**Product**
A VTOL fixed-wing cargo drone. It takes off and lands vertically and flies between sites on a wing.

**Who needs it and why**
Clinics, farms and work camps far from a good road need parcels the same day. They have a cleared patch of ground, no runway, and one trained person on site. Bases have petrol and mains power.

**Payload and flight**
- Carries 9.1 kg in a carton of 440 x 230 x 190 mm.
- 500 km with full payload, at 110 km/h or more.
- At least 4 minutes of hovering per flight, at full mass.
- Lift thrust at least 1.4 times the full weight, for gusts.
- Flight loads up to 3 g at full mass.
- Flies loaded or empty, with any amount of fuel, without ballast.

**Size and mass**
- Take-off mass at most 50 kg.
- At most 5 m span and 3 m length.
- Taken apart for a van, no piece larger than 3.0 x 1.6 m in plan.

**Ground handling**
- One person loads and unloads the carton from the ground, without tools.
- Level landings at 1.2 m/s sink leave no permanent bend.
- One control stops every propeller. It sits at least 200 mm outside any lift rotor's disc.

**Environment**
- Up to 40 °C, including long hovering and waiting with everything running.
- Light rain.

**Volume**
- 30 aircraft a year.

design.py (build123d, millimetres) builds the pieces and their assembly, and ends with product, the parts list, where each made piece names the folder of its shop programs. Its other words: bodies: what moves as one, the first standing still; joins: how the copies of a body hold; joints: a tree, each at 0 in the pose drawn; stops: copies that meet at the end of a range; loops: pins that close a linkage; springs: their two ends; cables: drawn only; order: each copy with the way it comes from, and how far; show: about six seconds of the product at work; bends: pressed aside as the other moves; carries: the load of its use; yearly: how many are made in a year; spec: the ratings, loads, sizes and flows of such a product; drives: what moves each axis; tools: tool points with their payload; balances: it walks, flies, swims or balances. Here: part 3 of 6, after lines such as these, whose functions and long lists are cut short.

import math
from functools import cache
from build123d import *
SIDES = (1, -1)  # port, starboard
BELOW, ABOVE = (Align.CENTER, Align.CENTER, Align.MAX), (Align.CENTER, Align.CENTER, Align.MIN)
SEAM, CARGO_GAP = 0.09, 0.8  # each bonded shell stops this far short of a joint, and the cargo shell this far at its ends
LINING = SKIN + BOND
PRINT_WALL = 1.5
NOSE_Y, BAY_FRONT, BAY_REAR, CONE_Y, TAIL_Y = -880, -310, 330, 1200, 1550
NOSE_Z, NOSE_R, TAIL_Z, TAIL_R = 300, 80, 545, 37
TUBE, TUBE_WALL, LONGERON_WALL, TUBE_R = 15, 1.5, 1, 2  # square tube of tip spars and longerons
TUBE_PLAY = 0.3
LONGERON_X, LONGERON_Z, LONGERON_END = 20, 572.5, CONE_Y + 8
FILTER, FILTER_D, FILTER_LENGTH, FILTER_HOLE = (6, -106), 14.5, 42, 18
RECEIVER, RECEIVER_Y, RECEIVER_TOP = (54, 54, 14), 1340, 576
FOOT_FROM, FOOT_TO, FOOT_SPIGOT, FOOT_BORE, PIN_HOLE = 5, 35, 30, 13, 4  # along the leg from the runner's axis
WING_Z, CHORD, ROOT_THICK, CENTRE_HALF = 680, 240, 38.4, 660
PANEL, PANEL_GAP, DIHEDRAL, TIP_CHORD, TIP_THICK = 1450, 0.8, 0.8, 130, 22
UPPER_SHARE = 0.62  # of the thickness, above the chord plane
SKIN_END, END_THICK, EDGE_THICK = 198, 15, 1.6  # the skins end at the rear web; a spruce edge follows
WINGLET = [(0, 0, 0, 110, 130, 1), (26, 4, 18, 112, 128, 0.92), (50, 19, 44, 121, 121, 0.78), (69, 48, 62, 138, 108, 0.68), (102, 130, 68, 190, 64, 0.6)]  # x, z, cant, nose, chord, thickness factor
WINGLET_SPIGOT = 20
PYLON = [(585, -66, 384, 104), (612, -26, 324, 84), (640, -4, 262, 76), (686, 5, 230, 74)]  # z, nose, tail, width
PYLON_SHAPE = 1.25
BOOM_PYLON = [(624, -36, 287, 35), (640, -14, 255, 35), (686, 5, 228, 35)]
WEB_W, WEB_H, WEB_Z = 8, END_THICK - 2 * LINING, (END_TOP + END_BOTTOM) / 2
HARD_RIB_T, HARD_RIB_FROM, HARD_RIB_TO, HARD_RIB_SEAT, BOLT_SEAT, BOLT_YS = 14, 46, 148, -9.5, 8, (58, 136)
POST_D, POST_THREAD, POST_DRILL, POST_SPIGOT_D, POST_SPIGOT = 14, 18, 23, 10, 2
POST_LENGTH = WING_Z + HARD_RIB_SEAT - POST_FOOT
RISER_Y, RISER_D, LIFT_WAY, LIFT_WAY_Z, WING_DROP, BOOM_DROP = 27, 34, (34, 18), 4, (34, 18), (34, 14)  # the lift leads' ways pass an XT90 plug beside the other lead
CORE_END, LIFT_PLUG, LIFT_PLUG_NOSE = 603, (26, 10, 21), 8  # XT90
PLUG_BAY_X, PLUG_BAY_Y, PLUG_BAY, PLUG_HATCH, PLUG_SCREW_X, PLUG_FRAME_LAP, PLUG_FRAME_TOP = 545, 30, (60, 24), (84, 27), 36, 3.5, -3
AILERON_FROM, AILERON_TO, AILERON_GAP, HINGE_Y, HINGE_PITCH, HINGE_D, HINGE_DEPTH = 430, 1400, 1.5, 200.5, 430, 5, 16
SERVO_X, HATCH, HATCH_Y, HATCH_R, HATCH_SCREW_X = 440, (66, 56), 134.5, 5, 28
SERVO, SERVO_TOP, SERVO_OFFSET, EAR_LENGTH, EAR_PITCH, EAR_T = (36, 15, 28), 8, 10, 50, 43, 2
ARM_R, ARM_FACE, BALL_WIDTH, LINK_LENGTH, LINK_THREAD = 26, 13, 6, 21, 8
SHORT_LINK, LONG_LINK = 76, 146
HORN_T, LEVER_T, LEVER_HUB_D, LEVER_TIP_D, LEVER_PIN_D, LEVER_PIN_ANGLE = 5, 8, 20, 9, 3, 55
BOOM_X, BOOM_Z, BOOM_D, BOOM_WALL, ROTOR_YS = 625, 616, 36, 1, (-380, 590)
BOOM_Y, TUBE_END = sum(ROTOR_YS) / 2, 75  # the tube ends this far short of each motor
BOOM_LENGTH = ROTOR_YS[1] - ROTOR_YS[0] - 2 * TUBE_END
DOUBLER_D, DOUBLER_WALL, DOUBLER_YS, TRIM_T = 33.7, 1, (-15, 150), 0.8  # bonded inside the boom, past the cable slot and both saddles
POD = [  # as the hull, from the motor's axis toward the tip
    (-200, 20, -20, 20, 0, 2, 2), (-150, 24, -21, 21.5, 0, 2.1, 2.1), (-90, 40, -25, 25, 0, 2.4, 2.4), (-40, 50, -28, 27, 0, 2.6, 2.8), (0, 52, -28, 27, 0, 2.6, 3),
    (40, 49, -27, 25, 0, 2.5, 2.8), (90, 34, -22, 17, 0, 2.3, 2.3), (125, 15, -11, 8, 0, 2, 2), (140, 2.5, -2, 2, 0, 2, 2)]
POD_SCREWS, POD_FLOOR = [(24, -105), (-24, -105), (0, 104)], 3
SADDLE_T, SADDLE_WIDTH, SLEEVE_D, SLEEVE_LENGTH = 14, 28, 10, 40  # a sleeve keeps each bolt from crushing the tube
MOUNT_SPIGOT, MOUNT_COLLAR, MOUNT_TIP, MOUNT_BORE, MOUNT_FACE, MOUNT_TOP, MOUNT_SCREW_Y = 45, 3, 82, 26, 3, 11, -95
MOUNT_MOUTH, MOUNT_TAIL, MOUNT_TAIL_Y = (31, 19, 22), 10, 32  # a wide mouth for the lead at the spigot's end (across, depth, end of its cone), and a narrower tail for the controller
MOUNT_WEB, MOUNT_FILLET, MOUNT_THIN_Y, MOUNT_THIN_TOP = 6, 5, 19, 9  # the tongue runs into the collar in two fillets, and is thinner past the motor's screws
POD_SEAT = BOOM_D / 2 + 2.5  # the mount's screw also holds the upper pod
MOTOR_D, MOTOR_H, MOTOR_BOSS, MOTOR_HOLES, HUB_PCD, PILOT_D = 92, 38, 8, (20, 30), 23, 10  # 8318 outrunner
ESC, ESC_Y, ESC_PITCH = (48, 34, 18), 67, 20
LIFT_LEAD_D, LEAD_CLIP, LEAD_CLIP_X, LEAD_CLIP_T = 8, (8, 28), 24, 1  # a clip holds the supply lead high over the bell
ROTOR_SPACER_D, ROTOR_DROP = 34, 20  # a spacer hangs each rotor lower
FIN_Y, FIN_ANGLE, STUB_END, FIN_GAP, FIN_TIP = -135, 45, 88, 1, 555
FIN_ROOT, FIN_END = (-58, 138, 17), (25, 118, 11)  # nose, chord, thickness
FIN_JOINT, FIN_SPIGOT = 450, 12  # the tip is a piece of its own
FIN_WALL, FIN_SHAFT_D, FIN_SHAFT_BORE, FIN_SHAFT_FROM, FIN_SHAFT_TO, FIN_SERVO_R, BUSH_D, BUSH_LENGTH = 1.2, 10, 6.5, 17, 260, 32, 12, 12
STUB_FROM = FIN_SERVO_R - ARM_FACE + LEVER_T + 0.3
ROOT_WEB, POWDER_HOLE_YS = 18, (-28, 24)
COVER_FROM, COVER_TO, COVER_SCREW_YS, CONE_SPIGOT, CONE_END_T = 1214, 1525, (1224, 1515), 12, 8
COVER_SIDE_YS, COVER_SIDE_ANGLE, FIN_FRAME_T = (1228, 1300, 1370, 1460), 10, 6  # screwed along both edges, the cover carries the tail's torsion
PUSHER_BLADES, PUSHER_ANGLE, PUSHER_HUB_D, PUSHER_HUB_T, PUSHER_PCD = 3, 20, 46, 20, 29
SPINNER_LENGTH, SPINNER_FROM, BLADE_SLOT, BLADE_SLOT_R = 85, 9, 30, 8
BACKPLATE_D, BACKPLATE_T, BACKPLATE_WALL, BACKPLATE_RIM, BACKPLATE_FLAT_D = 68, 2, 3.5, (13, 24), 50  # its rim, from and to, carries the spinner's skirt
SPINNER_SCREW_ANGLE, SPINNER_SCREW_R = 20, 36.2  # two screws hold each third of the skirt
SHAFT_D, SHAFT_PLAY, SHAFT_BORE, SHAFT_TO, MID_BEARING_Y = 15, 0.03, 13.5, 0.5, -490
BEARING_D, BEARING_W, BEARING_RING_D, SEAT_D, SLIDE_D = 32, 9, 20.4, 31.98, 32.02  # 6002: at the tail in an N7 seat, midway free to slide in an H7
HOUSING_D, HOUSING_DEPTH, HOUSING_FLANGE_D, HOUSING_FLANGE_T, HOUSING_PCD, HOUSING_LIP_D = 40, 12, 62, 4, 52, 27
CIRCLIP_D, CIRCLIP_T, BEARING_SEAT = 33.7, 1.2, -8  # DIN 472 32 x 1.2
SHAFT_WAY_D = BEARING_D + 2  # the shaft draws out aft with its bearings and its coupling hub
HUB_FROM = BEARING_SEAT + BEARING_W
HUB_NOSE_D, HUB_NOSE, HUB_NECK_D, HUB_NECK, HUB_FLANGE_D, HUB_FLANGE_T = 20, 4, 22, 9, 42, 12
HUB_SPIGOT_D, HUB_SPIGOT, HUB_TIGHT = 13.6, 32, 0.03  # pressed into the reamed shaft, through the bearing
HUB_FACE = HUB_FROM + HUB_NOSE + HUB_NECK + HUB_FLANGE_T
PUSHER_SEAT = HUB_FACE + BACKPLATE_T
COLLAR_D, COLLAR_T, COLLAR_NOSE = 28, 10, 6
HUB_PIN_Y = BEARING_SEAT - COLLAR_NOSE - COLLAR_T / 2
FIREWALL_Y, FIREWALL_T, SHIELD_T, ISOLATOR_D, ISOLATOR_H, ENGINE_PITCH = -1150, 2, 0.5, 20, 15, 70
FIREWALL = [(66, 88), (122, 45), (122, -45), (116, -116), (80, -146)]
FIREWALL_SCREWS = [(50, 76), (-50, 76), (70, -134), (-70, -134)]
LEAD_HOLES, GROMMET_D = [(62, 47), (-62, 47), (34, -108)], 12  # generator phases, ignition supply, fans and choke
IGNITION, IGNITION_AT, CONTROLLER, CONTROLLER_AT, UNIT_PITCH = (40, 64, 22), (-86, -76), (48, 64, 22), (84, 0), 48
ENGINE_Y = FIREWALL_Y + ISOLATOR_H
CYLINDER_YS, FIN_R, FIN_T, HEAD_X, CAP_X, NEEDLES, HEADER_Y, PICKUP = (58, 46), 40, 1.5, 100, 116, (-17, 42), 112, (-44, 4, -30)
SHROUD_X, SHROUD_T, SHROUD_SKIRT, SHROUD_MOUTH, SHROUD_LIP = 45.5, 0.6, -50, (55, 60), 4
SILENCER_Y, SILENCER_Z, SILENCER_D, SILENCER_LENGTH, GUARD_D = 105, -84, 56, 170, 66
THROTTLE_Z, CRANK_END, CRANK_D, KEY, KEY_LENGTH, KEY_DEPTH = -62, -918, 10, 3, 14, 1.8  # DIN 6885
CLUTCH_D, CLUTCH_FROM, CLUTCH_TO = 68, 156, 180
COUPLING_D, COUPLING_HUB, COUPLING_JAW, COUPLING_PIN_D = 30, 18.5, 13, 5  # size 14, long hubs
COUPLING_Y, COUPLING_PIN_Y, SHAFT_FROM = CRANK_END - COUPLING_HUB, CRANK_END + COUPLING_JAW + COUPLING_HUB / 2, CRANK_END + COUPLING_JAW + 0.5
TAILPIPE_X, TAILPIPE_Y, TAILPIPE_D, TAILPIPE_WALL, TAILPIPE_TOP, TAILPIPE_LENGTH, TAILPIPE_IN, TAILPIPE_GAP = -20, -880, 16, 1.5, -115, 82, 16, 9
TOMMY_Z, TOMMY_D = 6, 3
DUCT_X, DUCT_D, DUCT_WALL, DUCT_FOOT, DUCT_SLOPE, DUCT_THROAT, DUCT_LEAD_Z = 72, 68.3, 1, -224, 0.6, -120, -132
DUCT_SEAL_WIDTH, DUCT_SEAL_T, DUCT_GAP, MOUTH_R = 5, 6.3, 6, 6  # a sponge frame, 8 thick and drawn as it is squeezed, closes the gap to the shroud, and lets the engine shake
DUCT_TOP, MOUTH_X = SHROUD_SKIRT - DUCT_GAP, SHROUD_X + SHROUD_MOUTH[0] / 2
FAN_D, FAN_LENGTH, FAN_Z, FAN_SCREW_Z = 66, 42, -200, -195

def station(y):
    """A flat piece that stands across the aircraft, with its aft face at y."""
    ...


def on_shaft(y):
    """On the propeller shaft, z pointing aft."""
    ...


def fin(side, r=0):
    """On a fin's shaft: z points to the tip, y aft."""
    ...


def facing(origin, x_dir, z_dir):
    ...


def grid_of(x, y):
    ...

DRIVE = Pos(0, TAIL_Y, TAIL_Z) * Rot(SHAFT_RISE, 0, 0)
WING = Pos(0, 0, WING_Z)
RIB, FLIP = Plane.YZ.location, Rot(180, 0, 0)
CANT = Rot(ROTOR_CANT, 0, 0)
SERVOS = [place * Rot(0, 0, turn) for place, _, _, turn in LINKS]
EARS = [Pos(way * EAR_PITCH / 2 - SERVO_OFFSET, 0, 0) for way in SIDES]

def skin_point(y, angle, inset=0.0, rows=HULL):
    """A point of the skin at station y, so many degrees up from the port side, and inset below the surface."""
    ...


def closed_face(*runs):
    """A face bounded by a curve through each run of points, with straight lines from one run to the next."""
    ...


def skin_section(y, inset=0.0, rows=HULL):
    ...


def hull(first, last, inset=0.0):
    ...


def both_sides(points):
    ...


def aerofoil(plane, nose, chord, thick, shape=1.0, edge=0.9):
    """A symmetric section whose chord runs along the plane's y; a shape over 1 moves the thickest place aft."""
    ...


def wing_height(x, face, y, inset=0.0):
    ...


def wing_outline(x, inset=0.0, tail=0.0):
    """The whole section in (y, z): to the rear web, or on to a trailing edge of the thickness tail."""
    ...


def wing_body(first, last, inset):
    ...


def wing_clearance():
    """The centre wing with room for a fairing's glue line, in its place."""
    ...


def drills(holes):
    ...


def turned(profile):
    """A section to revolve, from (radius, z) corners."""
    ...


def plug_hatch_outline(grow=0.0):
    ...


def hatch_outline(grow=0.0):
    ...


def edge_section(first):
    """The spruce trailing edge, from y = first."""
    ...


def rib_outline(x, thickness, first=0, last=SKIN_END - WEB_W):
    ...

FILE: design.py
def make_wing_post():
    with BuildPart() as post:
        Cylinder(POST_D / 2, POST_LENGTH, align=ABOVE)
        Cylinder(POST_SPIGOT_D / 2 - 0.1, POST_SPIGOT, align=BELOW)
        chamfer(post.edges().group_by(Axis.Z)[0] + post.edges().group_by(Axis.Z)[-1], 0.5)
        with Locations(Pos(0, 0, -POST_SPIGOT) * FLIP, Pos(0, 0, POST_LENGTH)):
            Hole(3, POST_THREAD)  # M6
            Hole(2.5, POST_DRILL)
    return post.part


def fairing_sections(rows, inset=0.0):
    return [aerofoil(Plane.XY.offset(z), nose + 1.5 * inset, tail - nose - 10 * inset, width - 2 * inset, PYLON_SHAPE, 2) for z, nose, tail, width in rows]


def make_wing_pylon():
    with BuildPart() as pylon:
        loft(fairing_sections(PYLON))
        loft(fairing_sections(PYLON, PRINT_WALL), mode=Mode.SUBTRACT)
        add(hull(-120, 460, -0.25), mode=Mode.SUBTRACT)
        add(wing_clearance(), mode=Mode.SUBTRACT)
        with Locations((0, 0, WING_Z - 4)):
            Box(200, 1000, 50, align=ABOVE, mode=Mode.SUBTRACT)
    return pylon.part


def make_boom_pylon():
    with BuildPart() as pylon:
        loft(fairing_sections(BOOM_PYLON))
        loft(fairing_sections(BOOM_PYLON, PRINT_WALL - 0.3), mode=Mode.SUBTRACT)
        with Locations(Location((0, 0, BOOM_Z), (90, 0, 0))):
            Cylinder(BOOM_D / 2 + 0.15, 1000, mode=Mode.SUBTRACT)
        add(wing_clearance(), mode=Mode.SUBTRACT)
        with Locations((0, 0, WING_Z - 4)):
            Box(200, 1000, 50, align=ABOVE, mode=Mode.SUBTRACT)
    return pylon.part


def winglet_sections():
    """The tip's section, shrinking as it turns up, and the room inside."""
    outside, inside = [], []
    for x, z, cant, nose, chord, thin in WINGLET:
        size, place = chord / TIP_CHORD, Pos(PANEL + SEAM + x, 0, z) * Rot(0, -cant, 0)
        squeeze = Matrix([[size, 0, 0, nose - size * (CHORD - TIP_CHORD)], [0, size * thin, 0, 0], [0, 0, 1, 0], [0, 0, 0, 1]])
        outside.append(place * RIB * wing_outline(PANEL, tail=max(EDGE_THICK, 1.2 / size / thin)).transform_geometry(squeeze))
        thick = TIP_THICK * size * thin
        inside.append(aerofoil(Plane(place * Pos(0, 0, (UPPER_SHARE - 0.5) * thick) * Rot(0, 90, 0)), nose + 4, 0.8 * chord, thick - 2 * PRINT_WALL - 1, edge=2))
    return outside, inside[:-1]


def make_winglet(side):
    outside, inside = winglet_sections()
    with BuildPart() as winglet:
        loft(outside)
        loft(inside, mode=Mode.SUBTRACT)
        with BuildSketch(Plane.YZ.offset(PANEL + SEAM)):  # spigot
            add(rib_outline(PANEL, 0))
            with Locations((150, 2.4)):
                SlotOverall(62, 9, mode=Mode.SUBTRACT)
        extrude(amount=-WINGLET_SPIGOT)
        if side < 0:
            mirror(about=Plane.YZ, mode=Mode.REPLACE)
    return winglet.part


# ================================================================ servos, links and hinges
HATCH_SCREWS = [(x, HATCH_Y, round(wing_height(x, -1, HATCH_Y) - 0.8, 1)) for x in (SERVO_X - HATCH_SCREW_X, SERVO_X + HATCH_SCREW_X)]


def servo_bay(inset):
    return wing_body(SERVO_X - 60, SERVO_X + 60, inset)


def make_servo_frame(side):
    with BuildPart() as frame:
        extrude(hatch_outline(7), -30)
        add(servo_bay(LINING + 3), mode=Mode.SUBTRACT)
        with Locations([(x, y, 2) for x, y, _ in HATCH_SCREWS]):
            Cylinder(3.5, 30, align=BELOW)
            Hole(1.15)
        add(servo_bay(LINING), mode=Mode.INTERSECT)
        with Locations((SERVO_X, HATCH_Y, 0)):
            Box(2 * HATCH_SCREW_X - 10, HATCH[1] - 2, 60, mode=Mode.SUBTRACT)
        if side < 0:
            mirror(about=Plane.YZ, mode=Mode.REPLACE)
    return frame.part


def make_servo_hatch(side):
    with BuildPart() as hatch:
        extrude(hatch_outline(-0.4), -30)
        add(servo_bay(LINING), mode=Mode.SUBTRACT)
        with Locations([(SERVO_X, HATCH_Y + way * (EAR_PITCH / 2 + 0.5), WEB_Z + 5) for way in SIDES]):
            Box(10, 7, 30, align=(Align.MAX, Align.CENTER, Align.MAX))
        add(servo_bay(0), mode=Mode.INTERSECT)
        with Locations([Location((SERVO_X, HATCH_Y + way * EAR_PITCH / 2, WEB_Z), (0, 90, 0)) for way in SIDES]):
            Hole(1.15, 10)
        with Locations(HATCH_SCREWS):
            Cylinder(3.5, 1.4, align=ABOVE)
            Hole(1.6)
        with Locations((SERVO_X + ARM_FACE - 1.5, HINGE_Y - SHORT_LINK, 0)):
            Box(5, 24, 60, mode=Mode.SUBTRACT)  # for the arm
        if side < 0:
            mirror(about=Plane.YZ, mode=Mode.REPLACE)
    return hatch.part


PLUG_BAYS = [WING * Pos(side * PLUG_BAY_X, 0, 0) for side in SIDES]
PLUG_SCREWS = [(way * PLUG_SCREW_X, PLUG_BAY_Y, round(wing_height(0, -1, PLUG_BAY_Y) - 0.8, 1)) for way in SIDES]
LIFT_PLUG_YS = [PLUG_BAY_Y - way * (LIFT_PLUG[1] / 2 + 0.1) for way in SIDES]  # of the front rotor and of the rear


@cache
def centre_body(inset):
    return Solid.extrude(Plane.YZ.offset(-PLUG_HATCH[0]) * wing_outline(0, inset), (2 * PLUG_HATCH[0], 0, 0))


def make_plug_frame():
    with BuildPart() as frame:
        extrude(Pos(0, 0, PLUG_FRAME_TOP) * plug_hatch_outline(PLUG_FRAME_LAP), -30)
        add(centre_body(LINING + 3.2), mode=Mode.SUBTRACT)
        with Locations([(x, y, PLUG_FRAME_TOP) for x, y, _ in PLUG_SCREWS]):
            Cylinder(3.5, 30, align=BELOW)
            Hole(1.15)
        add(centre_body(LINING), mode=Mode.INTERSECT)
        with Locations((0, PLUG_BAY_Y, 0)):
            Box(*PLUG_BAY, 60, mode=Mode.SUBTRACT)
    return frame.part


def make_plug_hatch():
    """Its cradle holds a boom's two pairs of plugs mated."""
    length, width, floor = 2 * LIFT_PLUG[0] + 0.4, 2 * LIFT_PLUG[1] + 0.6, LIFT_WAY_Z - LIFT_PLUG[2] / 2
    with BuildPart() as hatch:
        extrude(plug_hatch_outline(-0.4), -30)
        add(centre_body(LINING), mode=Mode.SUBTRACT)
        with Locations((0, PLUG_BAY_Y, LIFT_WAY_Z - LIFT_LEAD_D / 2 - 0.5)):
            Box(length + 2 * PRINT_WALL, width + 2 * FIN_WALL, 30, align=BELOW)
        with Locations((0, PLUG_BAY_Y, floor)):
            Box(length, width, 30, align=ABOVE, mode=Mode.SUBTRACT)
        add(centre_body(0), mode=Mode.INTERSECT)
        with Locations(PLUG_SCREWS):
            Cylinder(3.5, 1.2, align=ABOVE)
            Hole(1.6)
    return hatch.part


def make_plug(size, nose, male):
    """Half of a keyed connector, which mates at x = 0; the plug lies toward +x and its nose enters the socket."""
    length, width, height = size
    with BuildPart() as plug:
        Box(length, width, height, align=(Align.MIN if male else Align.MAX, Align.CENTER, Align.CENTER))
        with BuildSketch(Plane.YZ) as key:
            Rectangle(width - 2.4 + 0.02 * male, height - 2.4 + 0.02 * male)
            chamfer(key.vertices().group_by(Axis.Y)[-1], 1.5)
        extrude(amount=-nose - (0 if male else 1), mode=Mode.ADD if male else Mode.SUBTRACT)
    return plug.part


def make_servo():
    with BuildPart() as case:
        with Locations((-SERVO_OFFSET, 0, SERVO_TOP)):
            Box(*SERVO, align=BELOW)
        fillet(case.edges().filter_by(Axis.Z), 1.5)
        with Locations((-SERVO_OFFSET, 0, 0)):
            Box(EAR_LENGTH, SERVO[1] - 3, EAR_T, align=ABOVE)
        with Locations(EARS):
            Hole(1.6)
        with Locations((0, 0, SERVO_TOP)):
            Hole(3, 6)
    return case.part


def lever_outline(hub, tip):
    """Two circles an arm's length apart, and their common tangents."""
    turn = math.acos((hub - tip) / 2 / ARM_R)
    c, s = math.cos(turn), math.sin(turn)
    with BuildSketch() as outline:
        Circle(hub / 2)
        with Locations((ARM_R, 0)):
            Circle(tip / 2)
        Polygon((hub / 2 * c, -hub / 2 * s), (ARM_R + tip / 2 * c, -tip / 2 * s), (ARM_R + tip / 2 * c, tip / 2 * s), (hub / 2 * c, hub / 2 * s), align=None)
    return outline.sketch


def make_arm(shaft_d, shaft_from, shaft_to):
    """A servo's output with its arm, or the throttle's spindle with its lever; the arm's face is z = 0."""
    with BuildPart() as arm:
        extrude(lever_outline(10, 7), -3)
        with Locations((0, 0, shaft_from)):
            Cylinder(shaft_d / 2, shaft_to - shaft_from, align=ABOVE)
        with Locations((ARM_R, 0, 0)):
            Hole(1.5)  # M3
    return arm.part


def make_ball_link():
    with BuildPart() as link:
        Cylinder(5.5, 4.5)
        with Locations(Rot(0, 90, 0)):
            Cylinder(2.8, LINK_LENGTH, align=ABOVE)
        with Locations(Location((LINK_LENGTH, 0, 0), (0, 90, 0))):
            Hole(1.5, LINK_THREAD + 2)  # M3
        Sphere(4.03, mode=Mode.SUBTRACT)
    return link.part


def make_link_ball():
    with BuildPart() as ball:
        Sphere(4)
        Box(8, 8, BALL_WIDTH, mode=Mode.INTERSECT)
        Hole(1.53)
    return ball.part


def make_aileron_horn():
    (front, low), (back, high) = edge_section(HINGE_Y)[:2]
    under = lambda y, drop=0: (y, low + (high - low) * (y - front) / (back - front) - drop)
    ball = (HINGE_Y, WEB_Z - ARM_R)
    with BuildPart() as horn:
        with BuildSketch(Plane.YZ):
            Polygon(under(HINGE_Y + 2), (ball[0] - 4, ball[1] + 1), (ball[0] + 3, ball[1] - 2), under(HINGE_Y + 26), align=None)
            with Locations(ball):
                Circle(4.5)
                Circle(2, mode=Mode.SUBTRACT)
        extrude(amount=HORN_T / 2, both=True)
        with BuildSketch(Plane.YZ):
            Polygon(under(HINGE_Y + 2), under(HINGE_Y + 2, 1.5), under(HINGE_Y + 30, 1.5), under(HINGE_Y + 30), align=None)
        extrude(amount=10, both=True)
    return horn.part


def make_hinge_fork():
    with BuildPart() as fork:
        Sphere(HINGE_D / 2 - 0.1)
        with Locations(Rot(90, 0, 0)):
            Cylinder(HINGE_D / 2 - 0.1, HINGE_DEPTH - 4, align=ABOVE)
        Box(1.7, HINGE_D, HINGE_D, mode=Mode.SUBTRACT)
        Cylinder(0.75, 3, rotation=(0, 90, 0))
    return fork.part


def make_hinge_tongue():
    with BuildPart() as tongue:
        Cylinder(1.9, 1.6, rotation=(0, 90, 0))
        Box(1.6, 4, 3, align=(Align.CENTER, Align.MIN, Align.CENTER))
        with Locations(Location((0, 3, 0), (-90, 0, 0))):
            Cylinder(HINGE_D / 2 - 0.1, HINGE_DEPTH - 7, align=ABOVE)
        Cylinder(0.78, 3, rotation=(0, 90, 0), mode=Mode.SUBTRACT)
    return tongue.part


# ================================================================ booms
def boom_holes():
    ends = [(way * (BOOM_LENGTH / 2 + TUBE_END + MOUNT_SCREW_Y), 4.5, BOOM_D / 2) for way in SIDES]
    places = [*[(y - BOOM_Y, SLEEVE_D + 0.2, BOOM_D + 4) for y in BOLT_YS], *ends]
    return [((0, y, BOOM_D / 2), (0, 0, -1), d, depth) for y, d, depth in places]


def boom_slot(inset=0.0):
    """The cable slot lies along the tube, so that it takes little of the section and raises the stress little."""
    with BuildSketch() as slot:
        with Locations((0, RISER_Y - BOOM_Y)):
            SlotOverall(BOOM_DROP[0] - 2 * inset, BOOM_DROP[1] - 2 * inset, rotation=90)
    return slot.sketch


def make_boom_tube(d=BOOM_D, wall=BOOM_WALL, first=-BOOM_LENGTH / 2, last=BOOM_LENGTH / 2):
    with BuildPart() as tube:
        with BuildSketch(Plane.XZ.offset(-last)):
            Circle(d / 2)
            Circle(d / 2 - wall, mode=Mode.SUBTRACT)
        extrude(amount=last - first)
        add(drills(boom_holes()), mode=Mode.SUBTRACT)
        extrude(boom_slot(), BOOM_D, mode=Mode.SUBTRACT)
    return tube.part


def make_boom_doubler():
    return make_boom_tube(DOUBLER_D, DOUBLER_WALL, *(y - BOOM_Y for y in DOUBLER_YS))


def make_edge_trim():  # lines the cable slot
    with BuildPart() as trim:
        extrude(boom_slot(), BOOM_D / 2 + 1)
        extrude(boom_slot(TRIM_T), BOOM_D, mode=Mode.SUBTRACT)
        Cylinder(DOUBLER_D / 2 - DOUBLER_WALL - TRIM_T, BOOM_LENGTH, rotation=(90, 0, 0), mode=Mode.SUBTRACT)
    return trim.part

SADDLE_TOP, SLEEVE_SEAT = WING_Z + HARD_RIB_SEAT - BOOM_Z, SLEEVE_LENGTH - BOOM_D / 2


def saddle_outline():
    with BuildSketch() as outline:
        Polygon(*both_sides([(SADDLE_WIDTH / 2, 13), (SADDLE_WIDTH / 2, 22), (SADDLE_T / 2, 34), (SADDLE_T / 2, SADDLE_TOP)]), align=None)
        fillet(outline.vertices().group_by(Axis.Y)[2], 8)
        Circle(BOOM_D / 2 + 0.02, mode=Mode.SUBTRACT)
    return outline.sketch


def make_boom_saddle():
    with BuildPart() as saddle:
        extrude(saddle_outline(), SADDLE_T / 2, both=True)
        with Locations(Location((0, SADDLE_TOP, 0), (-90, 0, 0))):
            Hole(3, SADDLE_TOP)  # M6
        with Locations(Rot(90, 0, 0)):
            Hole(SLEEVE_D / 2 + 0.1, SLEEVE_SEAT)
    return saddle.part


MOUNT_FROM, SPIGOT_D = -TUBE_END - MOUNT_SPIGOT, BOOM_D - 2 * BOOM_WALL - 0.2
MOUNT_STEP, MOUNT_BORE_END = MOUNT_COLLAR - TUBE_END, MOUNT_COLLAR - TUBE_END + 1
ESC_SCREWS = [Pos(0, ESC_Y + way * ESC_PITCH / 2, 0) for way in SIDES]


def make_motor_mount():
    with BuildPart() as mount:
        revolve(Rot(-90, 0, 0) * turned([(MOUNT_BORE / 2, MOUNT_FROM + MOUNT_MOUTH[2]), (MOUNT_MOUTH[0] / 2, MOUNT_FROM + MOUNT_MOUTH[1]), (MOUNT_MOUTH[0] / 2, MOUNT_FROM),
                                         (SPIGOT_D / 2 - 0.5, MOUNT_FROM), (SPIGOT_D / 2, MOUNT_FROM + 0.5), (SPIGOT_D / 2, -TUBE_END), (BOOM_D / 2, -TUBE_END),
                                         (BOOM_D / 2, MOUNT_TIP), (0, MOUNT_TIP), (0, MOUNT_BORE_END), (MOUNT_BORE / 2, MOUNT_BORE_END)]), Axis.Y)
        with BuildSketch(Plane(CANT * RIB)):
            with Locations((MOUNT_STEP, MOUNT_FACE - BOOM_D), (MOUNT_BORE_END + MOUNT_WEB, MOUNT_TOP), (MOUNT_THIN_Y, MOUNT_THIN_TOP)):
                RectangleRounded(200, BOOM_D, MOUNT_FILLET, align=Align.MIN)
        extrude(amount=BOOM_D, both=True, mode=Mode.SUBTRACT)
        with BuildSketch(Plane(CANT)):
            with Locations([(side * (MOUNT_TAIL + BOOM_D) / 2, MOUNT_TAIL_Y + MOUNT_TIP / 2) for side in SIDES]):
                RectangleRounded(BOOM_D, MOUNT_TIP, 8)
        extrude(amount=BOOM_D, mode=Mode.SUBTRACT)
        with Locations(CANT):
            with Locations(grid_of(*MOTOR_HOLES)):
                Hole(2.25)
            Hole(7)  # clears the end of the motor's shaft
            with Locations(ESC_SCREWS):
                Hole(1.7)
            with Locations(LEAD_CLIP):
                Hole(1.5)  # M3
        with Locations((0, MOUNT_SCREW_Y, 0)):
            Cylinder(2, BOOM_D, align=ABOVE, mode=Mode.SUBTRACT)  # M4
    return mount.part


def make_lead_clip():
    reach, r = LEAD_CLIP_X - LEAD_CLIP[0], LIFT_LEAD_D / 2 + LEAD_CLIP_T
    with BuildPart() as clip:
        with BuildSketch(Plane.XZ):
            with Locations((reach, r)):
                Circle(r)
            with Locations((reach, 0)):
                Rectangle(reach + 4, LEAD_CLIP_T, align=(Align.MAX, Align.MIN))
            with Locations((reach, r + 0.05)):
                Circle(LIFT_LEAD_D / 2, mode=Mode.SUBTRACT)
        extrude(amount=4, both=True)
        Hole(1.6)
    return clip.part


@cache
def pod_body(first, last, inset):
    ys = [y for y in (*range(-200, 120, 20), 115, 125, 132, 137, 140) if first < y < last]
    return Solid.make_loft([skin_section(y, inset, POD).outer_wire() for y in (first, *ys, last)])


def make_pod_half(face):
    keep, first, last = ABOVE if face > 0 else BELOW, POD[0][0], POD[-1][0]
    with BuildPart() as pod:
        add(pod_body(first, last, 0))
        with BuildPart(mode=Mode.SUBTRACT):  # the room inside, between two collars and the screw bosses
            add(pod_body(first + 12, last - 10, PRINT_WALL - 0.3))
            with Locations((0, -TUBE_END - 6, 0)):
                Box(120, 2, 80, mode=Mode.SUBTRACT)
            with Locations(POD_SCREWS):
                Cylinder(4 if face > 0 else 4.5, 80, mode=Mode.SUBTRACT)
            with Locations((0, MOUNT_SCREW_Y, 10)):
                Cylinder(6.5, 40, align=ABOVE, mode=Mode.SUBTRACT)
        Box(200, 500, 100, align=keep, mode=Mode.INTERSECT)
        with Locations(Location((0, -TUBE_END, 0), (90, 0, 0))):
            Cylinder(BOOM_D / 2 + (0.02 if face > 0 else 0.3), 200, align=ABOVE, mode=Mode.SUBTRACT)
        if face > 0:
            with Locations(POD_SCREWS):
                Cylinder(1.15, 8, align=ABOVE, mode=Mode.SUBTRACT)
            with Locations((0, MOUNT_SCREW_Y, 40)):
                CounterBoreHole(2.25, 4.2, 40 - POD_SEAT, 30)
        else:
            with Locations(CANT * Pos(0, 0, -3)):
                Cylinder(MOTOR_D / 2 + 2, 40, align=BELOW, mode=Mode.SUBTRACT)
            with Locations([Location((x, y, -40), (180, 0, 0)) for x, y in POD_SCREWS]):
                CounterBoreHole(1.6, 3.2, 40 - POD_FLOOR, 50)
            with Locations([(0, ESC_Y + k * 10, -15) for k in (-1, 0, 1)]):
                Box(32, 5, 20, align=BELOW, mode=Mode.SUBTRACT)  # air for the controller
    return pod.part


def make_motor_stator():
    with BuildPart() as stator:
        Cylinder(30, 8, align=ABOVE)
        with Locations((0, 0, 8)):
            Cylinder(14, MOTOR_H - 12, align=ABOVE)
        with BuildSketch(Plane.XY.offset(12)):
            Circle(MOTOR_D / 2 - 4.5)
            with PolarLocations(MOTOR_D / 2 - 9, 18):
                Rectangle(14, 2.5, mode=Mode.SUBTRACT)
        extrude(amount=18)
        Hole(6)
        with Locations(grid_of(*MOTOR_HOLES)):
            Cylinder(2, 7.5, align=ABOVE, mode=Mode.SUBTRACT)  # M4
    return stator.part


def make_motor_bell():
    top = MOTOR_H + MOTOR_BOSS
    with BuildPart() as bell:
        revolve(turned([(0, -2), (7 - 0.3, -2), (7 - 0.3, -0.1), (5.97, -0.1), (5.97, MOTOR_H - 3.9), (MOTOR_D / 2 - 4, MOTOR_H - 3.9), (MOTOR_D / 2 - 4, 9), (MOTOR_D / 2, 9), (MOTOR_D / 2, MOTOR_H - 3),
                        (MOTOR_D / 2 - 3, MOTOR_H), (17, MOTOR_H), (17, top), (PILOT_D / 2, top), (PILOT_D / 2, top + 8), (0, top + 8)]), Axis.Z)
        with Locations((0, 0, MOTOR_H)):
            with PolarLocations(30, 6):
                Hole(9, 4)
        with Locations((0, 0, top)):
            with PolarLocations(HUB_PCD / 2, 4, 45):
                Hole(2, 10)  # M4
    return bell.part


def make_rotor_spacer():
    """Fits over the bell's pilot and carries one of its own, so that a blade which flaps stays clear of the boom."""
    bore, r = PILOT_D / 2 + 0.03, PILOT_D / 2
    with BuildPart() as spacer:
        revolve(turned([(0, 9), (bore, 9), (bore, 0), (ROTOR_SPACER_D / 2, 0), (ROTOR_SPACER_D / 2, ROTOR_DROP), (r, ROTOR_DROP), (r, ROTOR_DROP + 8), (0, ROTOR_DROP + 8)]), Axis.Z)
        with PolarLocations(HUB_PCD / 2, 4, 45):
            Hole(2.2)
    return spacer.part


def make_speed_controller():
    with BuildPart() as controller:
        Box(*ESC, align=BELOW)
        fillet(controller.edges().filter_by(Axis.Z), 3)
        with Locations((0, 0, -ESC[2])):
            with GridLocations(5, 0, 8, 1):
                Box(2.5, ESC[1], 3, align=ABOVE, mode=Mode.SUBTRACT)
        with GridLocations(0, ESC_PITCH, 1, 2):
            Hole(1.5, 6)  # M3
    return controller.part


def make_propeller(rows, blades, hub_d, hub_t, pcd, bolt, hand):
    """It pushes the air toward +z; hand 1 turns clockwise about z. The first blade lies along +y."""
    sections = []
    for r, chord, thick, pitch in rows:
        way = Vector(-hand * math.cos(math.radians(pitch)), 0, math.sin(math.radians(pitch)))
        sections.append(aerofoil(Plane((0, r, hub_t / 2), way.cross(Vector(0, 1, 0)), (0, 1, 0)), -0.42 * chord, chord, thick, edge=0.6))
    with BuildPart() as propeller:
        Cylinder(hub_d / 2, hub_t, align=ABOVE)
        blade = loft(sections, mode=Mode.PRIVATE)
        with PolarLocations(0, blades):
            add(blade)
        for z, way in ((0, BELOW), (hub_t, ABOVE)):
            with Locations((0, 0, z)):
                Cylinder(hub_d / 2 + 1, 20, align=way, mode=Mode.SUBTRACT)
        Hole(PILOT_D / 2 + 0.03)
        with PolarLocations(pcd / 2, 4, 45):
            Hole(bolt / 2 + 0.2)
    return propeller.part


# ================================================================ tail
def fin_section(r, inset=0.0, plane=Plane.XY):
    share = (r - STUB_END) / (FIN_TIP - STUB_END)
    nose, chord, thick = (a + (b - a) * share for a, b in zip(FIN_ROOT, FIN_END))
    return aerofoil(plane.offset(r), nose + 2 * inset, chord - 14 * inset, thick - 2 * inset)


def cone_body(inset):
    return hull(CONE_Y + SEAM, TAIL_Y + 6, inset)


def cover_room(grow):
    with BuildPart() as room:
        with Locations((0, (COVER_FROM + COVER_TO) / 2, TAIL_Z)):
            Box(200, COVER_TO - COVER_FROM + 2 * grow, 200)
        split(bisect_by=Plane(DRIVE).offset(4), keep=Keep.TOP)
    return room.part


def cover_screw(y, angle):
    normal = (skin_point(y, angle) - skin_point(y, angle, 1)).normalized()
    return facing(skin_point(y, angle) + normal * 0.4, (0, 1, 0), normal)


COVER_SCREWS = [*[cover_screw(y, 90) for y in COVER_SCREW_YS], *[cover_screw(y, 90 - side * (90 - COVER_SIDE_ANGLE)) for side in SIDES for y in COVER_SIDE_YS]]


def fin_frame_outline():
    """Ties the two fins' bushes together, under the shaft and clear of the levers."""
    clear = LEVER_HUB_D / 2 + 1
    port = [Vector(r, across).rotate(Axis.Z, FIN_ANGLE) for r, across in ((clear, clear), (STUB_FROM, clear), (STUB_FROM, -80), (STUB_END + 40, 0))]
    return [(p.X, p.Y) for p in port] + [(-p.X, p.Y) for p in port[:0:-1]]


def make_tail_cone():
    with BuildPart() as cone:
        add(cone_body(0))
        split(bisect_by=Plane(on_shaft(0)), keep=Keep.BOTTOM)
        with BuildPart(mode=Mode.SUBTRACT):  # the room inside
            add(cone_body(PRINT_WALL))
            split(bisect_by=Plane(on_shaft(-CONE_END_T)), keep=Keep.BOTTOM)
            with Locations((0, CONE_Y, TAIL_Z)):
                Box(200, 6, 200, mode=Mode.SUBTRACT)
            with Locations((0, CONE_Y, LONGERON_Z + 20)):
                Box(2 * LONGERON_X + TUBE + 5, 2 * (COVER_FROM - CONE_Y - 3), 60, mode=Mode.SUBTRACT)
            with Locations([servo * ear * Pos(0.5 * way, 0, 0) for servo in SERVOS[2:4] for ear, way in zip(EARS, SIDES)]):
                Box(7, 12, 40, align=BELOW, mode=Mode.SUBTRACT)  # servo posts
            with BuildSketch(Plane(on_shaft(FIN_Y))):
                Polygon(*fin_frame_outline(), align=None)
            extrude(amount=FIN_FRAME_T / 2, both=True, mode=Mode.SUBTRACT)
        add(cover_room(0.2), mode=Mode.SUBTRACT)
        with BuildPart():  # tabs under the cover
            with Locations([screw * Pos(-5 * way, 0, 0) for screw, way in zip(COVER_SCREWS, SIDES)]):
                Box(20, 10, 11, align=BELOW)
            with Locations([Pos(0, 0, -6) * screw for screw in COVER_SCREWS[2:]]):
                Box(10, 22, 11, align=BELOW)
            add(cone_body(PRINT_WALL - 0.3), mode=Mode.INTERSECT)
        with BuildPart():  # spigot for the tail shells
            add(hull(CONE_Y - CONE_SPIGOT, CONE_Y + 1, LINING))
            add(hull(CONE_Y - CONE_SPIGOT, CONE_Y + 1, LINING + 2), mode=Mode.SUBTRACT)
        for side in SIDES:
            with BuildPart():  # the fin's white root
                loft([fin_section(r, plane=Plane(fin(side))) for r in (30, STUB_END)], ruled=True)
                add(cone_body(PRINT_WALL / 2), mode=Mode.SUBTRACT)
                with BuildPart(mode=Mode.SUBTRACT):  # hollow on both sides of the shaft
                    loft([fin_section(r, PRINT_WALL, Plane(fin(side))) for r in (30, STUB_END - 2)], ruled=True)
                    with Locations(fin(side)):
                        Box(40, ROOT_WEB, 2 * STUB_END + 2, mode=Mode.SUBTRACT)
                    add(cone_body(PRINT_WALL / 2 - 1), mode=Mode.SUBTRACT)
                with Locations([fin(side, STUB_END) * Pos(0, y, 0) for y in POWDER_HOLE_YS]):
                    Cylinder(3, 3, align=BELOW, mode=Mode.SUBTRACT)
            with Locations(fin(side, STUB_FROM)):
                Cylinder(BUSH_D / 2 + 2, 30, align=ABOVE)
                Cylinder(FIN_SHAFT_D / 2 + 0.5, 100, align=ABOVE, mode=Mode.SUBTRACT)
                Cylinder(BUSH_D / 2 + 0.15, BUSH_LENGTH, align=ABOVE, mode=Mode.SUBTRACT)
            with Locations(fin(side, STUB_END)):
                Hole(BUSH_D / 2 + 0.15, BUSH_LENGTH)
            with BuildSketch(Plane(station(LONGERON_END))):
                with Locations((side * LONGERON_X, LONGERON_Z)):
                    RectangleRounded(TUBE + TUBE_PLAY, TUBE + TUBE_PLAY, TUBE_R)
                with Locations((side * 36, TAIL_Z - 28)):
                    Circle(8)  # cable way
            extrude(amount=10, mode=Mode.SUBTRACT)
        with Locations([servo * ear for servo in SERVOS[2:4] for ear in EARS], COVER_SCREWS):
            Cylinder(1.15, 11, align=BELOW, mode=Mode.SUBTRACT)
        with Locations(on_shaft(0)):
            Hole(HOUSING_D / 2 + 0.1, CONE_END_T + 8)
            Hole(SHAFT_WAY_D / 2, 400)
            with PolarLocations(HOUSING_PCD / 2, 3, 270):
                Hole(2, CONE_END_T)
    return cone.part


def make_tail_cover():
    with BuildPart() as cover:
        add(cone_body(0))
        with BuildPart(mode=Mode.SUBTRACT):
            add(cone_body(PRINT_WALL - 0.3))
            with Locations([(side * RECEIVER[0] / 3, RECEIVER_Y, RECEIVER_TOP) for side in SIDES]):
                Box(6, RECEIVER[1], 20, align=ABOVE, mode=Mode.SUBTRACT)  # seats for the satellite receiver
        add(cover_room(0), mode=Mode.INTERSECT)
        with Locations(COVER_SCREWS):
            Cylinder(3.5, 1.1, align=BELOW)
            Hole(1.6, 5)
    return cover.part


def make_fin():
    root = STUB_END + FIN_GAP
    with BuildPart() as blade:
        loft([fin_section(r) for r in (root, FIN_JOINT)], ruled=True)
        with BuildPart(mode=Mode.SUBTRACT):  # hollow, with a socket for the shaft and a web beyond it
            loft([fin_section(r, FIN_WALL) for r in (root + 2, FIN_JOINT)], ruled=True)
            Box(30, FIN_SHAFT_D + 3, FIN_SHAFT_TO + 3, align=ABOVE, mode=Mode.SUBTRACT)
            with Locations(Location((0, -1, root + 60), (-9, 0, 0))):
                Box(30, 1, FIN_JOINT - root - 80, align=ABOVE, mode=Mode.SUBTRACT)
        Cylinder(FIN_SHAFT_D / 2 + 0.1, FIN_SHAFT_TO, align=ABOVE, mode=Mode.SUBTRACT)
    return blade.part


FIN_SWEEP = Vector(0, FIN_END[0] + FIN_END[1] / 2 - FIN_ROOT[0] - FIN_ROOT[1] / 2, FIN_TIP - STUB_END).normalized()


def make_fin_tip():
    with BuildPart() as tip:
        loft([fin_section(r) for r in (FIN_JOINT, FIN_TIP)], ruled=True)
        extrude(fin_section(FIN_JOINT, FIN_WALL + 0.1), FIN_SPIGOT, dir=-FIN_SWEEP)
        extrude(fin_section(FIN_JOINT + 2, 2 * FIN_WALL + 0.1), FIN_SPIGOT + 3, dir=-FIN_SWEEP, mode=Mode.SUBTRACT)
        loft([fin_section(r, FIN_WALL) for r in (FIN_JOINT + 2, FIN_TIP - 2)], ruled=True, mode=Mode.SUBTRACT)
    return tip.part


FIN_PIN_Z = FIN_SERVO_R - ARM_FACE + LEVER_T / 2 - FIN_SHAFT_FROM


def make_fin_shaft():
    with BuildPart() as shaft:
        Cylinder(FIN_SHAFT_D / 2 - 0.02, FIN_SHAFT_TO - FIN_SHAFT_FROM, align=ABOVE)
        chamfer(shaft.edges().filter_by(GeomType.CIRCLE), 0.5)
        Hole(FIN_SHAFT_BORE / 2)
        with Locations(Location((0, 0, FIN_PIN_Z), (0, 90, 0))):
            Hole(LEVER_PIN_D / 2)  # the lever's pin turns the fin and keeps it in
    return shaft.part


LEVER_PIN = Pos(0, 0, -LEVER_T / 2) * Rot(0, 0, LEVER_PIN_ANGLE) * Rot(0, 90, 0)


def make_fin_lever():
    with BuildPart() as lever:
        extrude(lever_outline(LEVER_HUB_D, LEVER_TIP_D), -LEVER_T)
        Hole(FIN_SHAFT_D / 2)
        with Locations((ARM_R, 0, 0)):
            Hole(1.5)  # M3
        with Locations(LEVER_PIN):
            Hole(LEVER_PIN_D / 2)
    return lever.part


# ================================================================ cruise drive
SHAFT_R = (SHAFT_D - SHAFT_PLAY) / 2


def make_drive_shaft():
    with BuildPart() as shaft:
        with Locations((0, 0, SHAFT_FROM)):
            Cylinder(SHAFT_R, SHAFT_TO - SHAFT_FROM, align=ABOVE)
        with Locations((0, 0, SHAFT_TO)):
            CounterBoreHole(SHAFT_BORE / 2, HUB_SPIGOT_D / 2, HUB_SPIGOT + 2)
        for y, d in ((HUB_PIN_Y, PIN_HOLE), (COUPLING_PIN_Y, COUPLING_PIN_D)):
            with Locations(Location((0, 0, y), (0, 90, 0))):
                Hole(d / 2)
    return shaft.part


CIRCLIP_Z = BEARING_SEAT + BEARING_W
HOUSING = [(HOUSING_LIP_D / 2, -HOUSING_DEPTH), (HOUSING_D / 2 - 0.5, -HOUSING_DEPTH), (HOUSING_D / 2, 0.5 - HOUSING_DEPTH), (HOUSING_D / 2, 0), (HOUSING_FLANGE_D / 2, 0), (HOUSING_FLANGE_D / 2, HOUSING_FLANGE_T),
           (SEAT_D / 2 + 0.5, HOUSING_FLANGE_T), (SEAT_D / 2, HOUSING_FLANGE_T - 0.5), (SEAT_D / 2, CIRCLIP_Z + CIRCLIP_T + 0.1), (CIRCLIP_D / 2, CIRCLIP_Z + CIRCLIP_T + 0.1), (CIRCLIP_D / 2, CIRCLIP_Z),
           (SEAT_D / 2, CIRCLIP_Z), (SEAT_D / 2, BEARING_SEAT), (HOUSING_LIP_D / 2, BEARING_SEAT)]


def make_bearing_housing():
    with BuildPart() as housing:
        revolve(turned(HOUSING), Axis.Z)
        with PolarLocations(HOUSING_PCD / 2, 3, 270):
            Hole(1.7)
    return housing.part


MID_HOUSING = [(HOUSING_D / 2 - 1, -HOUSING_DEPTH), (HOUSING_D / 2 - 0.5, -HOUSING_DEPTH), *HOUSING[2:6], (SLIDE_D / 2, HOUSING_FLANGE_T), (SLIDE_D / 2, BEARING_SEAT + 1)]


def make_mid_housing():  # open right through, with a funnel that leads the shaft's hub and bearing in from aft
    with BuildPart() as housing:
        revolve(turned(MID_HOUSING), Axis.Z)
        with PolarLocations(HOUSING_PCD / 2, 3, 270):
            Hole(1.7)
    return housing.part


def make_circlip():
    with BuildPart() as clip:
        Cylinder(CIRCLIP_D / 2, CIRCLIP_T, align=ABOVE)
        with Locations((0.6, 0, 0)):
            Hole(13.9)
        Box(CIRCLIP_D, 7, 2 * CIRCLIP_T + 1, align=(Align.MIN, Align.CENTER, Align.CENTER), mode=Mode.SUBTRACT)
    return clip.part


COLLAR = [(SHAFT_D / 2 + 0.02, 0), (HUB_NOSE_D / 2, 0), (HUB_NOSE_D / 2, -COLLAR_NOSE), (COLLAR_D / 2, -COLLAR_NOSE), (COLLAR_D / 2, -COLLAR_NOSE - COLLAR_T), (SHAFT_D / 2 + 0.02, -COLLAR_NOSE - COLLAR_T)]
CROSS_PIN = Location((0, 0, HUB_PIN_Y), (0, 90, 0))


def make_shaft_collar():
    with BuildPart() as collar:
        revolve(turned(COLLAR), Axis.Z)
        with Locations(Pos(0, 0, -BEARING_SEAT) * CROSS_PIN):
            Hole(PIN_HOLE / 2)
    return collar.part


HUB_PILOT = BACKPLATE_T + PUSHER_HUB_T - 2
HUB_SPIGOT_R, HUB_END = (HUB_SPIGOT_D + HUB_TIGHT) / 2, HUB_FROM - HUB_SPIGOT
HUB = [(0, HUB_END), (HUB_SPIGOT_R - 0.5, HUB_END), (HUB_SPIGOT_R, HUB_END + 0.5), (HUB_SPIGOT_R, HUB_FROM), (HUB_NOSE_D / 2, HUB_FROM), (HUB_NOSE_D / 2, HUB_FROM + HUB_NOSE),
       (HUB_NECK_D / 2, HUB_FROM + HUB_NOSE), (HUB_NECK_D / 2, HUB_FACE - HUB_FLANGE_T), (HUB_FLANGE_D / 2, HUB_FACE - HUB_FLANGE_T), (HUB_FLANGE_D / 2, HUB_FACE), (PILOT_D / 2, HUB_FACE),
       (PILOT_D / 2, HUB_FACE + HUB_PILOT - 0.5), (PILOT_D / 2 - 0.5, HUB_FACE + HUB_PILOT), (0, HUB_FACE + HUB_PILOT)]


def make_pusher_hub():
    with BuildPart() as hub:
        revolve(turned(HUB), Axis.Z)
        with PolarLocations(PUSHER_PCD / 2, 4, 45):
            Hole(2.5)  # M5
        with Locations(CROSS_PIN):
            Hole(PIN_HOLE / 2)
    return hub.part


def spinner_section(inset):
    r, length = TAIL_R - inset, SPINNER_LENGTH - inset
    return Plane.XZ * closed_face([(r * (1 - t * t) ** 0.7, SPINNER_FROM + length * t) for t in (0, 0.15, 0.3, 0.45, 0.6, 0.75, 0.87, 0.96, 0.99)], [(0, SPINNER_FROM + 0.99 * length)], [(0, SPINNER_FROM)])


SPINNER_SCREWS = [Rot(0, 0, 90 + 360 * (k + 0.5) / PUSHER_BLADES + way * SPINNER_SCREW_ANGLE) * Pos(SPINNER_SCREW_R, 0, sum(BACKPLATE_RIM) / 2) * Rot(0, 90, 0)
                  for k in range(PUSHER_BLADES) for way in SIDES]
BACKPLATE_R, BACKPLATE_BORE = BACKPLATE_D / 2 - 0.1, BACKPLATE_D - 2 * BACKPLATE_WALL
BACKPLATE = [(PILOT_D / 2 + 0.025, HUB_FACE), (HUB_FLANGE_D / 2 + 1, HUB_FACE), (BACKPLATE_BORE / 2, BACKPLATE_RIM[1] - 1.5), (BACKPLATE_BORE / 2, BACKPLATE_RIM[0]), (BACKPLATE_R, BACKPLATE_RIM[0]),
             (BACKPLATE_R, BACKPLATE_RIM[1]), (BACKPLATE_FLAT_D / 2, PUSHER_SEAT), (PILOT_D / 2 + 0.025, PUSHER_SEAT)]


def make_backplate():  # clamped between the hub and the pusher
    with BuildPart() as plate:
        revolve(turned(BACKPLATE), Axis.Z)
        with PolarLocations(PUSHER_PCD / 2, 4, 45):
            Hole(2.65)
        with Locations(SPINNER_SCREWS):
            Hole(1.5, 8)  # M3
    return plate.part


def make_spinner():
    with BuildPart() as spinner:
        revolve(spinner_section(0), Axis.Z)
        with BuildPart(mode=Mode.SUBTRACT):
            revolve(spinner_section(PRINT_WALL), Axis.Z)
            Cylinder(TAIL_R, BACKPLATE_RIM[1], align=ABOVE, mode=Mode.SUBTRACT)
            Cylinder(BACKPLATE_D / 2, BACKPLATE_RIM[1], align=ABOVE)  # the seat on the backplate
        with BuildSketch(*[Rot(90, 0, 0) * Rot(0, 360 * k / PUSHER_BLADES, 0) for k in range(PUSHER_BLADES)]):
            RectangleRounded(BLADE_SLOT, 2 * (PUSHER_SEAT + PUSHER_HUB_T + 3), BLADE_SLOT_R)
        extrude(amount=-2 * TAIL_R, mode=Mode.SUBTRACT)
        with Locations(SPINNER_SCREWS):
            Cylinder(3.2, 2, align=ABOVE, mode=Mode.SUBTRACT)
            Hole(1.65, 4)
    return spinner.part


UNIT_HOLES = [Pos(0, way * UNIT_PITCH / 2, 0) for way in SIDES]
FIREWALL_HOLES = [(*FILTER, FILTER_HOLE), *[(x, y, GROMMET_D) for x, y in LEAD_HOLES], *[(x, y + hole.position.Y, 3.4) for x, y in (IGNITION_AT, CONTROLLER_AT) for hole in UNIT_HOLES]]


def make_firewall():
    with BuildPart() as wall:
        with BuildSketch() as outline:
            Polygon(*both_sides(FIREWALL)[::-1], align=None)
            fillet(outline.vertices(), 8)
            with Locations(FIREWALL_SCREWS, grid_of(ENGINE_PITCH, ENGINE_PITCH)):
                Circle(2.75, mode=Mode.SUBTRACT)
            with Locations((SHORT_LINK / 2 + SERVO_OFFSET, THROTTLE_Z)):
                Rectangle(SERVO[0] + 0.6, SERVO[1] + 0.6, mode=Mode.SUBTRACT)
                with GridLocations(EAR_PITCH, 0, 2, 1):
                    Circle(1.6, mode=Mode.SUBTRACT)
            for x, y, d in FIREWALL_HOLES:
                with Locations((x, y)):
                    Circle(d / 2, mode=Mode.SUBTRACT)
        extrude(amount=FIREWALL_T)
    return wall.part


def make_isolator():
    with BuildPart() as isolator:
        Cylinder(ISOLATOR_D / 2, ISOLATOR_H, align=ABOVE)
        Cylinder(2.5, 7, align=ABOVE, mode=Mode.SUBTRACT)  # M5
        with Locations((0, 0, ISOLATOR_H)):
            Cylinder(2.5, 6, align=ABOVE)  # M5
    return isolator.part


def make_engine():
    """Origin on the mounting face, y along the crankshaft."""
    with BuildPart() as engine:
        with BuildSketch(Plane.XZ):
            RectangleRounded(ENGINE_PITCH + 18, ENGINE_PITCH + 18, 9)
            with Locations(grid_of(ENGINE_PITCH, ENGINE_PITCH)):
                Circle(2.5, mode=Mode.SUBTRACT)  # M5
        extrude(amount=-8)
        revolve(Rot(-90, 0, 0) * turned([(0, 8), (36, 8), (36, 88), (22, 100), (22, 118), (38, 118), (38, 145), (6, 145), (6, 60), (0, 60)]), Axis.Y)  # crankcase and the generator's stator
        for side, y in zip(SIDES, CYLINDER_YS):
            with Locations(Location((0, y, 0), (0, 90 * side, 0))):
                Cylinder(22, HEAD_X, align=ABOVE)
                with Locations([(0, 0, 48 + 7 * k) for k in range(8)]):
                    Cylinder(FIN_R, FIN_T)
                Cylinder(8, CAP_X, align=ABOVE)  # plug cap
        with Locations(PICKUP):
            Box(10, 7, 12)  # the ignition's crank pickup
        with Locations(Rot(-90, 0, 0) * Pos(0, 0, 30)):
            Cylinder(6, 130, align=ABOVE, mode=Mode.SUBTRACT)
        with BuildSketch(Plane.XZ.offset(-NEEDLES[1])):  # carburettor
            with Locations((-12, THROTTLE_Z + 6)):
                RectangleRounded(60, 44, 10)
        extrude(amount=24, both=True)
        with Locations([(NEEDLES[0], NEEDLES[1] + way * 5, THROTTLE_Z - 16) for way in SIDES]):
            Cylinder(2.5, 6, align=BELOW)  # its needles, over the belly's port
        with Locations(Location((-SHORT_LINK / 2, 18, THROTTLE_Z), (-90, 0, 0))):
            Cylinder(2.5, 30, align=ABOVE, mode=Mode.SUBTRACT)
    return engine.part


def shroud_mouth(inset=0.0):
    with BuildSketch() as mouth:
        RectangleRounded(SHROUD_MOUTH[0] - 2 * inset, SHROUD_MOUTH[1] - 2 * inset, MOUTH_R - inset)
    return mouth.sketch


def make_cylinder_shroud():
    """Takes the fan's air at its foot, leads it round the barrel between the fins, and lets it out on top; its lips ride up onto the duct's seal."""
    with BuildPart() as shroud:
        for inset, mode in ((0, Mode.ADD), (SHROUD_T, Mode.SUBTRACT)):
            with BuildSketch(Plane.YZ.offset(SHROUD_X + inset)):
                Circle(FIN_R + 1 + SHROUD_T - inset)
                Rectangle(SHROUD_MOUTH[1] - 2 * inset, -SHROUD_SKIRT - inset, align=(Align.CENTER, Align.MAX))
            extrude(amount=HEAD_X + SHROUD_T - SHROUD_X - 2 * inset, mode=mode)
        with Locations([Location((MOUTH_X, way * (SHROUD_MOUTH[1] / 2 - SHROUD_T / 2), SHROUD_SKIRT + SHROUD_T / 2), (-45 * way, 0, 0)) for way in SIDES]):
            Box(SHROUD_MOUTH[0] - 1, SHROUD_T, SHROUD_LIP * math.sqrt(2), align=ABOVE)
        extrude(Pos(MOUTH_X, 0, SHROUD_SKIRT) * shroud_mouth(DUCT_SEAL_WIDTH), SHROUD_T, mode=Mode.SUBTRACT)
        with Locations((SHROUD_X + 2, 0, FIN_R)):
            Box(HEAD_X - SHROUD_X - 4, 46, 20, align=(Align.MIN, Align.CENTER, Align.CENTER), mode=Mode.SUBTRACT)
        with Locations(Rot(0, 90, 0)):
            Cylinder(22, HEAD_X - 1, align=ABOVE, mode=Mode.SUBTRACT)
            Hole(12)  # for the plug and its spanner
        with Locations(Location((58, 0, 0), (90, 0, 0))):
            Hole(7.5)  # for the exhaust, on either side
    return shroud.part


COUPLING_SCREW = Pos(0, 0, COUPLING_HUB / 2) * Rot(0, 90, 0)
KEY_SEAT, KEY_TOP = COUPLING_SCREW * Pos(0, 0, CRANK_D / 2 - KEY_DEPTH), CRANK_D / 2 - KEY_DEPTH + KEY


def make_crankshaft():
    with BuildPart() as crank:
        revolve(turned([(0, 30.1), (5.97, 30.1), (5.97, 145.1), (39, 145.1), (39, 122), (43, 122), (43, 150), (6, 150), (6, CLUTCH_FROM + 2), (CLUTCH_D / 2 - 1.5, CLUTCH_FROM + 2),
                        (CLUTCH_D / 2 - 1.5, CLUTCH_TO - 4), (5, CLUTCH_TO - 4), (5, CLUTCH_TO + 14), (0, CLUTCH_TO + 14)]), Axis.Z)  # with the generator's bell and the clutch's shoes
    return crank.part


def make_clutch_drum():
    """Runs on two bearings of its own on the crankshaft's nose; drawn as engaged."""
    end = CRANK_END - ENGINE_Y
    with BuildPart() as drum:
        revolve(turned([(CLUTCH_D / 2 - 1.5, CLUTCH_FROM), (CLUTCH_D / 2, CLUTCH_FROM), (CLUTCH_D / 2, CLUTCH_TO), (11, CLUTCH_TO), (11, end - COUPLING_HUB), (CRANK_D / 2, end - COUPLING_HUB),
                        (CRANK_D / 2, end), (0, end), (0, CLUTCH_TO + 15), (5, CLUTCH_TO + 15), (5, CLUTCH_TO - 1.5), (CLUTCH_D / 2 - 1.5, CLUTCH_TO - 1.5)]), Axis.Z)
        with Locations(Pos(0, 0, end - COUPLING_HUB) * KEY_SEAT):
            add(make_key(), mode=Mode.SUBTRACT)
    return drum.part


def make_key():
    with BuildPart() as key:
        with BuildSketch():
            SlotOverall(KEY_LENGTH, KEY)
        extrude(amount=KEY)
    return key.part


def make_silencer():
    with BuildPart() as silencer:
        with Locations(Location((0, SILENCER_Y, SILENCER_Z), (-90, 0, 0))):
            Cylinder(SILENCER_D / 2, SILENCER_LENGTH, align=ABOVE)
        fillet(silencer.edges().filter_by(GeomType.CIRCLE), 10)
        for side, y in zip(SIDES, CYLINDER_YS):
            with BuildLine() as header:
                FilletPolyline((side * 58, y + FIN_R, 0), (side * 58, HEADER_Y, 0), (side * 40, HEADER_Y, -34), (side * 14, 128, -66), radius=9)
            with BuildSketch(Plane(header.line @ 0, z_dir=header.line % 0)):
                Circle(7)
            sweep(path=header.line)
        with Locations((TAILPIPE_X, TAILPIPE_Y - ENGINE_Y, TAILPIPE_TOP)):
            Cylinder(TAILPIPE_D / 2 + 2, 30, align=ABOVE)
            Cylinder(TAILPIPE_D / 2, TAILPIPE_IN, align=ABOVE, mode=Mode.SUBTRACT)  # M16 x 1
    return silencer.part


def make_heat_guard():
    """A bright sleeve on ribs round the silencer, open at its ends and between the headers."""
    with BuildPart() as guard:
        with BuildSketch(Plane.XZ.offset(-SILENCER_Y - 8)):
            with Locations((0, SILENCER_Z)):
                Circle(GUARD_D / 2)
                Circle(GUARD_D / 2 - 0.5, mode=Mode.SUBTRACT)
                with PolarLocations((GUARD_D + SILENCER_D) / 4 - 0.1, 3, 10, 240):
                    Rectangle((GUARD_D - SILENCER_D) / 2 - 0.2, 0.5)
        extrude(amount=8 - SILENCER_LENGTH)
        with Locations((0, SILENCER_Y, SILENCER_Z)):
            Box(GUARD_D + 2, 80, GUARD_D, align=ABOVE, mode=Mode.SUBTRACT)
        with Locations((TAILPIPE_X, TAILPIPE_Y - ENGINE_Y, SILENCER_Z)):
            Cylinder(TAILPIPE_D / 2 + 3, GUARD_D, align=BELOW, mode=Mode.SUBTRACT)
    return guard.part


def make_tailpipe():  # screws in from outside, against the floor of the silencer's outlet
    with BuildPart() as pipe:
        Cylinder(TAILPIPE_D / 2, TAILPIPE_LENGTH + TAILPIPE_IN, align=ABOVE)  # M16 x 1 at the top
        chamfer(pipe.edges().filter_by(GeomType.CIRCLE), 0.5)
        Hole(TAILPIPE_D / 2 - TAILPIPE_WALL)
        with Locations(Location((0, 0, TOMMY_Z), (0, 90, 0))):
            Hole(TOMMY_D / 2)  # for a tommy bar and the locking wire
    return pipe.part


def coupling_jaws(first, wide, inner):
    with BuildSketch() as jaws:
        for turn in range(first, 360, 120 if wide == 40 else 60):
            Polygon((0, 0), *[(COUPLING_D * math.cos(math.radians(turn + way * wide / 2)), COUPLING_D * math.sin(math.radians(turn + way * wide / 2))) for way in (-1, 1)], align=None)
        Circle(COUPLING_D / 2, mode=Mode.INTERSECT)
        Circle(inner, mode=Mode.SUBTRACT)
    return jaws.sketch


def make_coupling_hub(bore):
    with BuildPart() as hub:
        Cylinder(COUPLING_D / 2, COUPLING_HUB, align=ABOVE)
        extrude(Plane.XY.offset(COUPLING_HUB) * coupling_jaws(0, 40, 9), COUPLING_JAW - 1)
        Hole(bore / 2 + 0.01)
        with Locations(COUPLING_SCREW):
            if bore == CRANK_D:
                Box(COUPLING_HUB, KEY + 0.02, KEY_TOP + 0.2, align=ABOVE, mode=Mode.SUBTRACT)
                Cylinder(2, COUPLING_D, align=ABOVE, mode=Mode.SUBTRACT)  # M4
            else:
                Hole(COUPLING_PIN_D / 2)
    return hub.part


def make_coupling_spider():
    with BuildPart() as spider:
        Cylinder(9.1, COUPLING_JAW, align=ABOVE)
        extrude(coupling_jaws(30, 20.5, 8), COUPLING_JAW)
    return spider.part


FAN_SCREW, DUCT_MOUTH = Location((DUCT_D / 2, 0, FAN_SCREW_Z), (0, 90, 0)), Pos(MOUTH_X - DUCT_X, 0, DUCT_TOP)


def duct_throat(inset):
    """A circle in eight arcs, one for each side and each corner of the mouth."""
    r, ends = DUCT_D / 2 - inset, [90 * k + way * 35 for k in range(4) for way in (-1, 1)]
    return Face(Wire([Edge.make_circle(r, start_angle=first, end_angle=last) for first, last in zip(ends, [*ends[1:], ends[0] + 360])]))


def make_duct_seal():
    with BuildPart() as seal:
        with BuildSketch():
            add(shroud_mouth())
            add(shroud_mouth(DUCT_SEAL_WIDTH), mode=Mode.SUBTRACT)
        extrude(amount=DUCT_SEAL_T)
    return seal.part

def make_cooling_duct():  # its foot follows the belly across, and stands proud aft as a scoop
    with BuildPart() as duct:
        for inset, mode in ((0, Mode.ADD), (DUCT_WALL, Mode.SUBTRACT)):
            loft([Pos(0, 0, DUCT_THROAT) * duct_throat(inset), DUCT_MOUTH * shroud_mouth(inset)], mode=mode)
            with Locations((0, 0, DUCT_THROAT)):
                Cylinder(DUCT_D / 2 - inset, 140, align=BELOW, mode=mode)
        with BuildSketch(DUCT_MOUTH):  # a seat for the seal
            add(shroud_mouth(DUCT_WALL / 2))
            add(shroud_mouth(DUCT_SEAL_WIDTH), mode=Mode.SUBTRACT)
        extrude(amount=-PRINT_WALL)
        with Locations((0, 0, FAN_Z + FAN_LENGTH)):  # a ledge for the fan
            Cylinder(DUCT_D / 2, 2, align=ABOVE)
            Cylinder(FAN_D / 2 - 1.2, 2, align=ABOVE, mode=Mode.SUBTRACT)
        split(bisect_by=Plane((0, 0, DUCT_FOOT), z_dir=(-DUCT_SLOPE, 0, 1)), keep=Keep.TOP)
        with Locations(FAN_SCREW):
            Hole(1.6, 5)
        with Locations(Location((-DUCT_D / 2, 0, DUCT_LEAD_Z), (0, 90, 0))):
            Hole(3.5, 5)  # for the fan's lead and plug
    return duct.part
